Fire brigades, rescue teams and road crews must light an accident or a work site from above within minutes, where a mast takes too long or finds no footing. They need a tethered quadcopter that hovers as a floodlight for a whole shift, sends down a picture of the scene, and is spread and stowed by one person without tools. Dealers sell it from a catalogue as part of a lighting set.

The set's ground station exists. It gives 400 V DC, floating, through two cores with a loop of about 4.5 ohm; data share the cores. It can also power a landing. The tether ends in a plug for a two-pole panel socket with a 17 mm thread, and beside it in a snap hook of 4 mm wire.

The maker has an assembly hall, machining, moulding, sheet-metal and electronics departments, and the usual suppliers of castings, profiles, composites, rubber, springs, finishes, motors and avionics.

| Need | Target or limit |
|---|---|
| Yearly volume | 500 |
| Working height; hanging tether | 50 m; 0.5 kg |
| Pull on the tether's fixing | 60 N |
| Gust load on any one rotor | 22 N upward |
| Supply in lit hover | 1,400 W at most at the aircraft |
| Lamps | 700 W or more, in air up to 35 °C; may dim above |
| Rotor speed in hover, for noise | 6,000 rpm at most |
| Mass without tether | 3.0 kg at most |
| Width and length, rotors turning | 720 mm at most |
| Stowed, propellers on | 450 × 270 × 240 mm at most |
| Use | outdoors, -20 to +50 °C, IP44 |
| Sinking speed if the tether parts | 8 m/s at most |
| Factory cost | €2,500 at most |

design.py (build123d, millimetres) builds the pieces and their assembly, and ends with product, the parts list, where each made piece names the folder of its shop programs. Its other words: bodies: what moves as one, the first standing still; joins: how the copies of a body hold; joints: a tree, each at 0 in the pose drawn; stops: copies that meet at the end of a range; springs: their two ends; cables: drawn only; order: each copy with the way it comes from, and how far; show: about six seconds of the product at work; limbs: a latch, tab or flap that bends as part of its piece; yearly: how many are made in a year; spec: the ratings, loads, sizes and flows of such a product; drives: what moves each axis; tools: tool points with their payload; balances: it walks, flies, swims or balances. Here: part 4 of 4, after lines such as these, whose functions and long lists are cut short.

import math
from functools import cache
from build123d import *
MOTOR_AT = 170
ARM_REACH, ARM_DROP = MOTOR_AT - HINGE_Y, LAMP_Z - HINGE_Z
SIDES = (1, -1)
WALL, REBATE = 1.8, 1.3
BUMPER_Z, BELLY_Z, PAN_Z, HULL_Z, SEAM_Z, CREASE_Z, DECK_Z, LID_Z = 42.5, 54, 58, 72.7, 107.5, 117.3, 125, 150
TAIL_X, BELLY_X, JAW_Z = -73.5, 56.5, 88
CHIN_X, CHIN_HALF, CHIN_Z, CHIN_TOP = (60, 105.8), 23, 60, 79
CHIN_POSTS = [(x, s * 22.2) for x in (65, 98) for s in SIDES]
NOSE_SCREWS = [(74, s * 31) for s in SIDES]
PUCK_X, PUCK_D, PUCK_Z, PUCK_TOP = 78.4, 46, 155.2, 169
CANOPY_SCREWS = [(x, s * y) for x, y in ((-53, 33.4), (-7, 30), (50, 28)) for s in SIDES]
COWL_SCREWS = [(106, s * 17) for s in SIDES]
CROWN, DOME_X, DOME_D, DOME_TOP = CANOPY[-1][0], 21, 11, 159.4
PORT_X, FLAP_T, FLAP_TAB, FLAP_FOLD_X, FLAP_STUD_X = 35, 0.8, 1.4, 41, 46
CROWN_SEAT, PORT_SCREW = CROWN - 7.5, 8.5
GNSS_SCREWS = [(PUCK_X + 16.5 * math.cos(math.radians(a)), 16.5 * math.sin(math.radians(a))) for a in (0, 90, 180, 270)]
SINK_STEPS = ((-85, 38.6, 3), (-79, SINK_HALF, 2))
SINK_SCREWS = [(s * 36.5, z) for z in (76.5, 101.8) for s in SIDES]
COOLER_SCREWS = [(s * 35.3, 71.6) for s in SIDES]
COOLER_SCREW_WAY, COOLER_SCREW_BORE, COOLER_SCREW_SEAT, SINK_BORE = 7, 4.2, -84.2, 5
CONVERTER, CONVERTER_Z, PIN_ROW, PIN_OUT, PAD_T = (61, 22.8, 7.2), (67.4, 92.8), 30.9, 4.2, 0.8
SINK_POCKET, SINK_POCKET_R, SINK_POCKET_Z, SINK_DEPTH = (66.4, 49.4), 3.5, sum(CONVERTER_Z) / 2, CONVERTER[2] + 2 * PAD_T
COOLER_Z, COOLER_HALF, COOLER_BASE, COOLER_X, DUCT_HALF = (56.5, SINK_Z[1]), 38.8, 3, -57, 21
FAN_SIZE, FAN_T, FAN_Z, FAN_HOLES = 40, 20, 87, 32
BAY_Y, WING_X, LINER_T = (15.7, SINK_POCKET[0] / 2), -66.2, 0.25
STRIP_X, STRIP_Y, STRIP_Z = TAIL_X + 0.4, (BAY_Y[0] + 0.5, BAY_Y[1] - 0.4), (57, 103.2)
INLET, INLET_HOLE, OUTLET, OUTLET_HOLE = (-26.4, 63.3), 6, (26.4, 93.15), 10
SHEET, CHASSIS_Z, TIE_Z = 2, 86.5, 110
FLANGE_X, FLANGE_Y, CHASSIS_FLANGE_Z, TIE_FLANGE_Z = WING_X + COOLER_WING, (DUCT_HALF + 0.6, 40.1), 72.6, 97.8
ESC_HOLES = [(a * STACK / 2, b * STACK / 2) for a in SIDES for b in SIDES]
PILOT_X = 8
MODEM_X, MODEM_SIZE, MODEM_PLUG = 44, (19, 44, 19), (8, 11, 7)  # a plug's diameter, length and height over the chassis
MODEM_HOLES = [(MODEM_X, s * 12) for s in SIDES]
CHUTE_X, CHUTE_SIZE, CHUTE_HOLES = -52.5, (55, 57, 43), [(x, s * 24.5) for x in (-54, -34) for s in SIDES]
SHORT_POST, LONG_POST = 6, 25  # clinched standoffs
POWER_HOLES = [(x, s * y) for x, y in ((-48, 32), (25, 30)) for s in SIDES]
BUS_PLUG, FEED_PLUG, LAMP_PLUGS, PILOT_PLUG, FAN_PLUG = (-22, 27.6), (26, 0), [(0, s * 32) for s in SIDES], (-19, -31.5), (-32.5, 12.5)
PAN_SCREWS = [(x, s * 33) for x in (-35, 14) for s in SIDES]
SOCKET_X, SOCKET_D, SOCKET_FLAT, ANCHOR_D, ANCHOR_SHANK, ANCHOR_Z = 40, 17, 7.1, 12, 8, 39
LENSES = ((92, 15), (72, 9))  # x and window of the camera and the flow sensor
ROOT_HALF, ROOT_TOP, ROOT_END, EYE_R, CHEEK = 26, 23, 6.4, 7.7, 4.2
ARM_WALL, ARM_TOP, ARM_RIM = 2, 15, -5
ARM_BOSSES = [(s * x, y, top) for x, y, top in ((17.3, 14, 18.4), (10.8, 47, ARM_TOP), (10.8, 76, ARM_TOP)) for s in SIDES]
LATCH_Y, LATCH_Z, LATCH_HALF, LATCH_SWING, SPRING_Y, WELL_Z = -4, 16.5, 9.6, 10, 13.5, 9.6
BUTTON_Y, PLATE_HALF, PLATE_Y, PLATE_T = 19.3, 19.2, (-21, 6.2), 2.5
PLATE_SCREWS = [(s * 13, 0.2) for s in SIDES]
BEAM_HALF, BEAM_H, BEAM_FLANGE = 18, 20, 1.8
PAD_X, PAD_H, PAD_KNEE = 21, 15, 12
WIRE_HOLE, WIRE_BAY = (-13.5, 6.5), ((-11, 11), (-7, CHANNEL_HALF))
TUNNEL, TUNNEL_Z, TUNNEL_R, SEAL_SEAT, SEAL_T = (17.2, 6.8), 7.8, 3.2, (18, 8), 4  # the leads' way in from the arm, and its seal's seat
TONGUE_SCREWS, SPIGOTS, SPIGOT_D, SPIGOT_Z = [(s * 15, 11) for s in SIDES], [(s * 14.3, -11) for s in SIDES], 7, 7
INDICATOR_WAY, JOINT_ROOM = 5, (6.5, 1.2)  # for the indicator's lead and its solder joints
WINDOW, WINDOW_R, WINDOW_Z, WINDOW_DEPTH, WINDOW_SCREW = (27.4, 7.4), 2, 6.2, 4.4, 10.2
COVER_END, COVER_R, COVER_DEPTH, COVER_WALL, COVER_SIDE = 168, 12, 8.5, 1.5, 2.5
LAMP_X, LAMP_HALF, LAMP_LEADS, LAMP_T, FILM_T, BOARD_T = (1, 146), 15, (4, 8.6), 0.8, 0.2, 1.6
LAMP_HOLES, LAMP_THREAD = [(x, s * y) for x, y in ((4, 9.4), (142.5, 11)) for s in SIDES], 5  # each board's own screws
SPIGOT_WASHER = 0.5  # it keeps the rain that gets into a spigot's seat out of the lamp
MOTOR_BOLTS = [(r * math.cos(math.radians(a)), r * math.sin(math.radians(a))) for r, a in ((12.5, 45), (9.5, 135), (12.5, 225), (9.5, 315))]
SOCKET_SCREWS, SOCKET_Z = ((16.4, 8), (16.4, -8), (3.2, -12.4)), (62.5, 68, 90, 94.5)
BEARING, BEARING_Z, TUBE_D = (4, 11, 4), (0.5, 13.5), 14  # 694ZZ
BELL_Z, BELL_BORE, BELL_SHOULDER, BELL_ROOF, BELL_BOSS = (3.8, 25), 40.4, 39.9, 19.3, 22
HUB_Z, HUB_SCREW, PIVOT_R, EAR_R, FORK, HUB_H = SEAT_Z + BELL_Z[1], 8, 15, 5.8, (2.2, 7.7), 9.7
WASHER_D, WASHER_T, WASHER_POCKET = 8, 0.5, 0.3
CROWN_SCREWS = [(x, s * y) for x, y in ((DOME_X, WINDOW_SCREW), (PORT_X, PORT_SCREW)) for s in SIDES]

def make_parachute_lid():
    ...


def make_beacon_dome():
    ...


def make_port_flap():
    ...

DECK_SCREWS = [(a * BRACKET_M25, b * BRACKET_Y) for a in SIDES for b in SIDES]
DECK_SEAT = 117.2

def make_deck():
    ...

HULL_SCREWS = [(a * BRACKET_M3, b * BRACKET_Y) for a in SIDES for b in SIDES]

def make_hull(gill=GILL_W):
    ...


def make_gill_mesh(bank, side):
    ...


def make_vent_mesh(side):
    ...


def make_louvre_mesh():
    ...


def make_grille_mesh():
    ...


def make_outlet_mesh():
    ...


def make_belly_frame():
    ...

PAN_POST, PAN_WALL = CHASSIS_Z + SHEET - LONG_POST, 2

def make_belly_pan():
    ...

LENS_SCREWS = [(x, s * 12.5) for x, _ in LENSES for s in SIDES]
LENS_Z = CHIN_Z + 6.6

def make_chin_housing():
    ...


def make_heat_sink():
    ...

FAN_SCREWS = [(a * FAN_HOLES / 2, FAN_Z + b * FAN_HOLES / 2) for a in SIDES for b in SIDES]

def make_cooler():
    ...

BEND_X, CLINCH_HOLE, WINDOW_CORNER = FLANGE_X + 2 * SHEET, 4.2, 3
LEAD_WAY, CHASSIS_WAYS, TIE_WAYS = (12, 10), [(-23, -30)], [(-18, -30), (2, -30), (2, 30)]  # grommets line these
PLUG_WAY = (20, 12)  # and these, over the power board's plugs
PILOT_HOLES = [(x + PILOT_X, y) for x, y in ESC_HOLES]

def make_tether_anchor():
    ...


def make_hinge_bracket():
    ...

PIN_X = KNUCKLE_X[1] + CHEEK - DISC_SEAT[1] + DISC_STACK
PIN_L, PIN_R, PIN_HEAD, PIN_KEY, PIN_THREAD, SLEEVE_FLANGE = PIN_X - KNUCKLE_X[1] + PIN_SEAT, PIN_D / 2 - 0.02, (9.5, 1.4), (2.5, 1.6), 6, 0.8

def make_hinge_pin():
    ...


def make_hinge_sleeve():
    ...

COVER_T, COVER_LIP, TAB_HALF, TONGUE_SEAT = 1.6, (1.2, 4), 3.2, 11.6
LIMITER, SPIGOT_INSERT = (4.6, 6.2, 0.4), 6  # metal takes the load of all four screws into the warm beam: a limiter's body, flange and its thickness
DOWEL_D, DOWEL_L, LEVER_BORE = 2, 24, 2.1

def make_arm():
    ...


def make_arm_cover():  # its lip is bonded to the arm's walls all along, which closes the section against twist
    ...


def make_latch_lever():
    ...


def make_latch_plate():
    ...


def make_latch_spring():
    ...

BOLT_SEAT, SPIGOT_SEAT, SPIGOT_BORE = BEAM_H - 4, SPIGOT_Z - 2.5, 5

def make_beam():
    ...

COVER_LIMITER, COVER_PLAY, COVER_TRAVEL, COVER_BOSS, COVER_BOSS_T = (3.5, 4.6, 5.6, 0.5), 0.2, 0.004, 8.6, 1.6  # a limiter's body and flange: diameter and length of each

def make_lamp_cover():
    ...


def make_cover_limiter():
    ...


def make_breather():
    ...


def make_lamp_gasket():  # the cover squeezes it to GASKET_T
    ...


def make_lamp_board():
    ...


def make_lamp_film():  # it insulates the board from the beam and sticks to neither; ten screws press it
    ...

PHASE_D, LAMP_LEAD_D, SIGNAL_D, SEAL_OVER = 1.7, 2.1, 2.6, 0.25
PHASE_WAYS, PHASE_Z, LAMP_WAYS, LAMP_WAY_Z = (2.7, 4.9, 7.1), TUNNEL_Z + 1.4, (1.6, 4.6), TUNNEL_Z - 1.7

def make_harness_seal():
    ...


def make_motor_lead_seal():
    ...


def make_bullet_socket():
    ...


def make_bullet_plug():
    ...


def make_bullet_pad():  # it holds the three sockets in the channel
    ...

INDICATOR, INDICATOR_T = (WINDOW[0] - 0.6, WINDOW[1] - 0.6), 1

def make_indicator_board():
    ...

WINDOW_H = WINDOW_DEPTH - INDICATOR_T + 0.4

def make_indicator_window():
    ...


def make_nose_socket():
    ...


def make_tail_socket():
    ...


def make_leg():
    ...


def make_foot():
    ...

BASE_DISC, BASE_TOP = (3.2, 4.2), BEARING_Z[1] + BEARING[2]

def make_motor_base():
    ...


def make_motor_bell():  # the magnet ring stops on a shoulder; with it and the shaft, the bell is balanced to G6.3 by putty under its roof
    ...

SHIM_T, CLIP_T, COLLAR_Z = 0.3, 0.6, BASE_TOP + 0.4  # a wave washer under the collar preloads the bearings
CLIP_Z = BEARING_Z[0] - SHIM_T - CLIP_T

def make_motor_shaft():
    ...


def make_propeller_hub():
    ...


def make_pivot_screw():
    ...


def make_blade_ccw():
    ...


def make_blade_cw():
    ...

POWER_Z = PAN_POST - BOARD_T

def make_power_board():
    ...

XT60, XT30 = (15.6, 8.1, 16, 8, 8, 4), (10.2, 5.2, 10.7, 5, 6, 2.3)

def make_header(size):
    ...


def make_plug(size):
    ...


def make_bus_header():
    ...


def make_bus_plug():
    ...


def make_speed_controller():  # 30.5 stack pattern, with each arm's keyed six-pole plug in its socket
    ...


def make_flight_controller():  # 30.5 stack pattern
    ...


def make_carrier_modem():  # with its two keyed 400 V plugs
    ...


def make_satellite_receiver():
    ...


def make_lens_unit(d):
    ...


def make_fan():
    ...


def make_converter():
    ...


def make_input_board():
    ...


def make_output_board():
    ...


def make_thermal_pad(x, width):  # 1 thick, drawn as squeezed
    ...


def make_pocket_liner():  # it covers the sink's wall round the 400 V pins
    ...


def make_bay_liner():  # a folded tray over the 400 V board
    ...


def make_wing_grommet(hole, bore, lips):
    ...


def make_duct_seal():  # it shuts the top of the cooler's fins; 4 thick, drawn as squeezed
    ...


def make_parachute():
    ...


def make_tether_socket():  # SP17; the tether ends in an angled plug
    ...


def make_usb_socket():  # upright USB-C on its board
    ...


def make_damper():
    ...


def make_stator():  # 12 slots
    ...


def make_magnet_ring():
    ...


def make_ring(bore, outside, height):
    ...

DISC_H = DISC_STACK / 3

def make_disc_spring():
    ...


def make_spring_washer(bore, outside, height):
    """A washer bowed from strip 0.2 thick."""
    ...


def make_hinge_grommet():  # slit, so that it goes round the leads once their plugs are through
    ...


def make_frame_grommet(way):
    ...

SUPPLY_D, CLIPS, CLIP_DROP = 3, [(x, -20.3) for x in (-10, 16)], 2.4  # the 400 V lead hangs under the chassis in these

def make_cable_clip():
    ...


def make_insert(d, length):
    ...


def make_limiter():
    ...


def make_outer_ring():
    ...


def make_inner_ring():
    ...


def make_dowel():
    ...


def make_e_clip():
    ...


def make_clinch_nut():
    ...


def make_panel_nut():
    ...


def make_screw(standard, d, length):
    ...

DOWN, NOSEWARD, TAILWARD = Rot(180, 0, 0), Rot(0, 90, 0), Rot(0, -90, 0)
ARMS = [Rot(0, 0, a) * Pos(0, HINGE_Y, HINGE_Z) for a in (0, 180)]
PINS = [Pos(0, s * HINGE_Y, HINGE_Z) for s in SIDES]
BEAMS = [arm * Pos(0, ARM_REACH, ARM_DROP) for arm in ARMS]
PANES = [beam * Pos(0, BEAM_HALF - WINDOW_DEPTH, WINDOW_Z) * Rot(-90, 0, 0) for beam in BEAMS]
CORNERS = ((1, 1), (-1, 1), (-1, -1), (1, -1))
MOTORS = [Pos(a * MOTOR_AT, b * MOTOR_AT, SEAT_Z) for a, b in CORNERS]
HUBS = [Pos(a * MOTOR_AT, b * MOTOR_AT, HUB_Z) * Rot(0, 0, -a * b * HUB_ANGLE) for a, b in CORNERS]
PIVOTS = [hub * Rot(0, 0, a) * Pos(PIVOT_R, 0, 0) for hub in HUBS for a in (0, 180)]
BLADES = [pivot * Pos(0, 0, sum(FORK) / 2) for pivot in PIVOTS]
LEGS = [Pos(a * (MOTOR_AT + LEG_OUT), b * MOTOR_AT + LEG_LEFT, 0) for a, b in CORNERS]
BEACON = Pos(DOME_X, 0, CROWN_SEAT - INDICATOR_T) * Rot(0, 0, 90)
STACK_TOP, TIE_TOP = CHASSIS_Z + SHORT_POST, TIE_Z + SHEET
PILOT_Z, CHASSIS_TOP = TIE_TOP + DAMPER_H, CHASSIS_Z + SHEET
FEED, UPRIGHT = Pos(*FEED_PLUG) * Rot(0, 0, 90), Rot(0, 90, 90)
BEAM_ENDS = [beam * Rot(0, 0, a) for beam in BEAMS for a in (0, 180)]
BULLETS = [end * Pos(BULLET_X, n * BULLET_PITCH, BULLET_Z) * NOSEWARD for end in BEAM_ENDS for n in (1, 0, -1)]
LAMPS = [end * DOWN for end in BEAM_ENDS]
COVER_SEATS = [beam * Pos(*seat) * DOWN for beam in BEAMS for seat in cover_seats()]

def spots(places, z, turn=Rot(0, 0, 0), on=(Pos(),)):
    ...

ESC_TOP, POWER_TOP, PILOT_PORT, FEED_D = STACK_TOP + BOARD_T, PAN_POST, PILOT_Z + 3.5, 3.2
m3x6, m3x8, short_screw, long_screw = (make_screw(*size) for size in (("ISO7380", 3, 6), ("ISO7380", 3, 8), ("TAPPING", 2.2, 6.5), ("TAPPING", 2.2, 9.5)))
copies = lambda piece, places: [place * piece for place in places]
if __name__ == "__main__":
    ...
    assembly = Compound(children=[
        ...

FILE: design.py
        make_parachute_lid(),  # Parachute lid-1
        Pos(DOME_X, 0, CROWN - WALL) * make_beacon_dome(),  # Beacon dome-1
        make_port_flap(),  # Port flap-1
        make_deck(),  # Deck-1
        make_hull(),  # Hull-1
        make_belly_frame(),  # Belly frame-1
        make_belly_pan(),  # Belly pan-1
        make_chin_housing(),  # Chin housing-1
        make_heat_sink(),  # Heat sink-1
        *copies(make_converter(), [Pos(TAIL_X - PAD_T, 0, z) * UPRIGHT for z in CONVERTER_Z]),  # Converter
        Pos(STRIP_X, 0, 0) * UPRIGHT * make_input_board(),  # Input board-1
        Pos(STRIP_X, 0, 0) * UPRIGHT * make_output_board(),  # Output board-1
        make_pocket_liner(),  # Pocket liner-1
        make_bay_liner(),  # Bay liner-1
        Pos(WING_X, *INLET) * NOSEWARD * make_wing_grommet(INLET_HOLE, SUPPLY_D, 2),  # Inlet grommet-1
        Pos(WING_X, *OUTLET) * NOSEWARD * make_wing_grommet(OUTLET_HOLE, OUTLET_HOLE - 1.4, 1),  # Outlet bush-1
        make_thermal_pad(TAIL_X - SINK_DEPTH, CONVERTER[0]),  # Thermal pad-1
        make_thermal_pad(TAIL_X - PAD_T, 2 * BAY_Y[0] - 0.4),  # Cooler pad-1
        make_cooler(),  # Cooler-1
        make_duct_seal(),  # Duct seal-1
        make_gill_mesh(1, 1),  # Left nose gill mesh-1
        make_gill_mesh(1, -1),  # Right nose gill mesh-1
        make_gill_mesh(-1, 1),  # Left tail gill mesh-1
        make_gill_mesh(-1, -1),  # Right tail gill mesh-1
        make_vent_mesh(1),  # Left vent mesh-1
        make_vent_mesh(-1),  # Right vent mesh-1
        make_louvre_mesh(),  # Louvre mesh-1
        make_grille_mesh(),  # Grille mesh-1
        Pos(0, 0, BELLY_Z + PAN_WALL) * make_outlet_mesh(),  # Outlet mesh-1
        Pos(0, 0, ANCHOR_Z) * make_tether_anchor(),  # Tether anchor-1
        Pos(0, 0, POWER_Z) * make_power_board(),  # Power board-1
        Pos(*BUS_PLUG, POWER_TOP) * make_bus_header(),  # Bus header-1
        Pos(*BUS_PLUG, POWER_TOP) * make_bus_plug(),  # Bus plug-1
        Pos(0, 0, POWER_TOP) * FEED * make_header(XT60),  # Feed header-1
        Pos(0, 0, POWER_TOP) * FEED * make_plug(XT60),  # Feed plug-1
        *copies(make_header(XT30), spots(LAMP_PLUGS, POWER_TOP)),  # Lamp header
        *copies(make_plug(XT30), spots(LAMP_PLUGS, POWER_TOP)),  # Lamp plug
        *copies(make_cable_clip(), spots(CLIPS, CHASSIS_Z)),  # Cable clip
        Pos(0, 0, STACK_TOP) * make_speed_controller(),  # Speed controller-1
        Pos(MODEM_X, 0, CHASSIS_TOP) * make_carrier_modem(),  # Carrier modem-1
        Pos(PILOT_X, 0, PILOT_Z) * make_flight_controller(),  # Flight controller-1
        Pos(CHUTE_X, 0, TIE_TOP) * make_parachute(),  # Parachute-1
        Pos(PUCK_X, 0, PUCK_Z + 3) * make_satellite_receiver(),  # Satellite receiver-1
        Pos(LENSES[0][0], 0, LENS_Z) * make_lens_unit(LENSES[0][1]),  # Camera-1
        Pos(LENSES[1][0], 0, LENS_Z) * make_lens_unit(LENSES[1][1]),  # Flow sensor-1
        Pos(COOLER_X, 0, FAN_Z) * NOSEWARD * make_fan(),  # Fan-1
        *copies(make_screw("ISO4762", 2.5, 25), [Pos(COOLER_X + FAN_T, y, z) * NOSEWARD for y, z in FAN_SCREWS]),  # Fan screw, thread lock
        *copies(make_screw("ISO4762", 2, 16), [Pos(COOLER_SCREW_SEAT, y, z) * TAILWARD for y, z in COOLER_SCREWS]),  # Cooler screw, thread lock
        Pos(SOCKET_X, 0, BELLY_Z) * make_tether_socket(),  # Tether socket-1
        Pos(SOCKET_X, 0, BELLY_Z + PAN_WALL) * make_panel_nut(),  # Socket nut-1
        Pos(PORT_X, 0, CROWN_SEAT - BOARD_T) * make_usb_socket(),  # Service socket-1
        Pos(0, 0, CHASSIS_TOP) * make_screw("ISO7380", 4, 10),  # Anchor screw, thread lock-1
        *copies(make_damper(), spots(PILOT_HOLES, TIE_TOP)),  # Damper
        *copies(make_ring(3, CLINCH_HOLE, SHORT_POST), spots(ESC_HOLES, CHASSIS_Z)),  # Short standoff
        *copies(make_ring(3, CLINCH_HOLE, LONG_POST), spots(POWER_HOLES + PAN_SCREWS, CHASSIS_TOP, DOWN)),  # Long standoff
        *copies(make_frame_grommet(LEAD_WAY), spots(CHASSIS_WAYS, CHASSIS_Z) + spots(TIE_WAYS, TIE_Z)),  # Frame grommet
        *copies(make_frame_grommet(PLUG_WAY), spots(LAMP_PLUGS, CHASSIS_Z) + [Pos(0, 0, CHASSIS_Z) * FEED]),  # Plug grommet
        *copies(make_clinch_nut(), [Pos(FLANGE_X + SHEET, y, z) * NOSEWARD for y, z in SINK_SCREWS]),  # Clinch nut
        *copies(make_screw("ISO4762", 2.5, 20), [Pos(SINK_STEPS[1][0], y, z) * TAILWARD for y, z in SINK_SCREWS]),  # Sink screw, thread lock
        *copies(make_screw("ISO7380", 2.5, 8), spots(DECK_SCREWS, CHASSIS_Z, DOWN)),  # Chassis screw, thread lock
        *copies(make_screw("ISO7380", 2.5, 12), spots(DECK_SCREWS, DECK_SEAT)),  # Deck screw, nylon patch
        *copies(make_screw("ISO7380", 3, 10), spots(HULL_SCREWS, CHASSIS_Z - 2, DOWN)),  # Hull screw, nylon patch
        *copies(m3x8, spots(HULL_SCREWS, TIE_TOP) + spots(PAN_SCREWS, PAN_POST - 2, DOWN)),  # Frame screw, nylon patch
        *copies(m3x6, spots(ESC_HOLES, STACK_TOP + BOARD_T) + spots(MODEM_HOLES, CHASSIS_Z, DOWN) + spots(POWER_HOLES, POWER_Z, DOWN) + spots(CHUTE_HOLES + PILOT_HOLES, TIE_Z, DOWN) + spots(PILOT_HOLES, PILOT_Z + BOARD_T)),  # Board screw, nylon patch
        *copies(short_screw, spots(CROWN_SCREWS[:2], CROWN_SEAT - INDICATOR_T, DOWN) + spots(CROWN_SCREWS[2:], CROWN_SEAT - BOARD_T, DOWN) + spots(GNSS_SCREWS, PUCK_Z + 3 + BOARD_T) + spots(COWL_SCREWS, DECK_Z - WALL, DOWN) + spots(LENS_SCREWS, LENS_Z + BOARD_T)),  # Short shell screw
        *copies(long_screw, spots(CANOPY_SCREWS, DECK_Z - WALL, DOWN) + spots(CHIN_POSTS, CHIN_TOP + WALL) + spots(NOSE_SCREWS, SEAM_Z - 1.8, DOWN)),  # Long shell screw
        *copies(make_hinge_bracket(), ARMS),  # Hinge bracket
        *copies(make_disc_spring(), [pin * turn * Pos(0, 0, PIN_X - (2.5 - n) * DISC_H) * Rot(180 * n, 0, 0) for pin in PINS for turn in (NOSEWARD, TAILWARD) for n in range(3)]),  # Disc spring
        *copies(make_hinge_grommet(), ARMS),  # Hinge grommet
        *copies(make_hinge_pin(), [pin * NOSEWARD * Pos(0, 0, PIN_X) for pin in PINS]),  # Hinge pin, thread lock
        *copies(make_hinge_sleeve(), [pin * TAILWARD * Pos(0, 0, PIN_X) for pin in PINS]),  # Hinge sleeve
        *copies(make_screw("ISO7380", 3, 16), [pin * TAILWARD * Pos(0, 0, PIN_X + SLEEVE_FLANGE) for pin in PINS]),  # Pin screw, thread lock
        *copies(make_arm(), ARMS),  # Arm
        *copies(make_arm_cover(), ARMS),  # Arm cover
        *copies(long_screw, spots(ARM_BOSSES, ARM_RIM, DOWN, ARMS)),  # Arm cover screw
        *copies(make_latch_lever(), ARMS),  # Latch lever
        *copies(make_dowel(), [arm * Pos(-DOWEL_L / 2, LATCH_Y, LATCH_Z) * NOSEWARD for arm in ARMS]),  # Latch dowel
        *copies(make_latch_spring(), spots([(0, SPRING_Y)], WELL_Z, on=ARMS)),  # Latch spring
        *copies(make_latch_plate(), spots([(0, 0)], ROOT_TOP, on=ARMS)),  # Latch plate
        *copies(make_insert(2, 4), spots(PLATE_SCREWS, ROOT_TOP, on=ARMS)),  # Insert
        *copies(make_screw("ISO10642", 2, 6), spots(PLATE_SCREWS, ROOT_TOP + PLATE_T, on=ARMS)),  # Latch screw, nylon patch
        *copies(make_beam(), BEAMS),  # Beam
        *copies(make_limiter(), spots(TONGUE_SCREWS, PAD_H, on=BEAMS)),  # Limiter
        *copies(m3x8, spots(TONGUE_SCREWS, TONGUE_SEAT - ARM_DROP + LIMITER[2], on=BEAMS)),  # Tongue screw, thread lock
        *copies(make_insert(2.5, SPIGOT_INSERT), spots(SPIGOTS, SPIGOT_Z, DOWN, BEAMS)),  # Spigot insert
        *copies(make_ring(2.6, 4.8, SPIGOT_WASHER), spots(SPIGOTS, SPIGOT_SEAT, DOWN, BEAMS)),  # Spigot washer
        *copies(make_screw("ISO4762", 2.5, 8), spots(SPIGOTS, SPIGOT_SEAT - SPIGOT_WASHER, DOWN, BEAMS)),  # Spigot screw, thread lock
        *copies(make_harness_seal(), spots([(0, SEAL_T - BEAM_HALF)], 0, Rot(90, 0, 0), BEAMS)),  # Harness seal
        *copies(make_motor_lead_seal(), spots([(MOTOR_AT + WIRE_HOLE[0], 0)], PHASE_Z, on=BEAM_ENDS)),  # Motor lead seal
        *copies(make_bullet_pad(), BEAM_ENDS),  # Bullet pad
        *copies(make_bullet_socket(), BULLETS),  # Bullet socket
        *copies(make_bullet_plug(), BULLETS),  # Bullet plug
        *copies(make_ring(SIGNAL_D, INDICATOR_WAY + 0.8, 5), spots([(0, 0)], -6.5, on=PANES)),  # Indicator grommet
        *copies(make_lamp_film(), LAMPS),  # Lamp film
        *copies(make_lamp_board(), spots([(0, 0)], FILM_T, on=LAMPS)),  # Lamp board
        *copies(make_screw("ISO4762", 2, 4), spots(LAMP_HOLES, FILM_T + LAMP_T, on=LAMPS)),  # Lamp board screw, thread lock
        *copies(make_breather(), spots([(0, 0)], COVER_WALL - COVER_DEPTH, on=BEAMS)),  # Breather
        *copies(make_lamp_gasket(), BEAMS),  # Lamp gasket
        *copies(make_lamp_cover(), BEAMS),  # Lamp cover
        *copies(make_cover_limiter(), COVER_SEATS),  # Cover limiter
        *copies(make_screw("ISO4762", 2, 10), spots([(0, 0)], COVER_LIMITER[3], on=COVER_SEATS)),  # Lamp screw, nylon patch
        *copies(make_indicator_board(), PANES + [BEACON]),  # Indicator board
        *copies(make_indicator_window(), spots([(0, 0)], INDICATOR_T, on=PANES)),  # Indicator window
        *copies(make_screw("ISO4762", 2, 8), spots([(s * WINDOW_SCREW, 0) for s in SIDES], INDICATOR_T + WINDOW_H - 1.6, on=PANES)),  # Window screw, nylon patch
        *copies(make_nose_socket(), [Pos(MOTOR_AT, s * MOTOR_AT) for s in SIDES]),  # Nose leg socket
        *copies(make_tail_socket(), [Pos(-MOTOR_AT, s * MOTOR_AT) for s in SIDES]),  # Tail leg socket
        *copies(make_screw("ISO10642", 2, 12), spots([(a * (MOTOR_AT + x), b * MOTOR_AT + y) for a, b in CORNERS for x, y in SOCKET_SCREWS], SOCKET_Z[2], DOWN)),  # Socket screw, thread lock

        *copies(make_leg(), LEGS),  # Leg
        *copies(make_foot(), LEGS),  # Foot
        *copies(make_motor_base(), spots([(MOTOR_AT, 0)], BEAM_H, on=BEAM_ENDS)),  # Motor base
        *copies(make_screw("ISO4762", 3, 8), spots(MOTOR_BOLTS, BOLT_SEAT - BEAM_H, DOWN, MOTORS)),  # Motor screw, thread lock
        *copies(make_stator(), MOTORS),  # Stator
        *copies(make_outer_ring(), [motor * Pos(0, 0, z) for motor in MOTORS for z in BEARING_Z]),  # Bearing outer ring
        *copies(make_inner_ring(), [motor * Pos(0, 0, z) for motor in MOTORS for z in BEARING_Z]),  # Bearing inner ring
        *copies(make_motor_shaft(), MOTORS),  # Motor shaft
        *copies(make_ring(4.05, 6, SHIM_T), spots([(0, 0)], CLIP_Z + CLIP_T, on=MOTORS)),  # Shaft shim
        *copies(make_ring(4.1, 6, COLLAR_Z - BASE_TOP + 0.05), spots([(0, 0)], BASE_TOP, on=MOTORS)),  # Preload washer
        *copies(make_e_clip(), spots([(0, 0)], CLIP_Z, on=MOTORS)),  # Shaft clip
        *copies(make_magnet_ring(), MOTORS),  # Magnet ring
        *copies(make_motor_bell(), spots([(0, 0)], -BELL_Z[1], on=HUBS)),  # Motor bell
        *copies(make_propeller_hub(), HUBS),  # Propeller hub
        *copies(make_screw("ISO10642", 2.5, 6), spots([(0, s * HUB_SCREW) for s in SIDES], FORK[0], on=HUBS)),  # Hub screw, thread lock
        *copies(make_ring(4.2, WASHER_D, WASHER_T), spots([(0, 0)], FORK[0], on=PIVOTS)),  # Blade washer
        *copies(make_spring_washer(4.3, WASHER_D - 0.2, 0.75), spots([(0, 0)], FORK[1] - WASHER_T - 0.15, on=PIVOTS)),  # Blade spring washer
        *copies(make_pivot_screw(), spots([(0, 0)], HUB_H, on=PIVOTS)),  # Pivot screw, thread lock
        *copies(make_blade_cw(), BLADES[0:2] + BLADES[4:6]),  # Propeller blade CW
        *copies(make_blade_ccw(), BLADES[2:4] + BLADES[6:8]),  # Propeller blade CCW
    ])
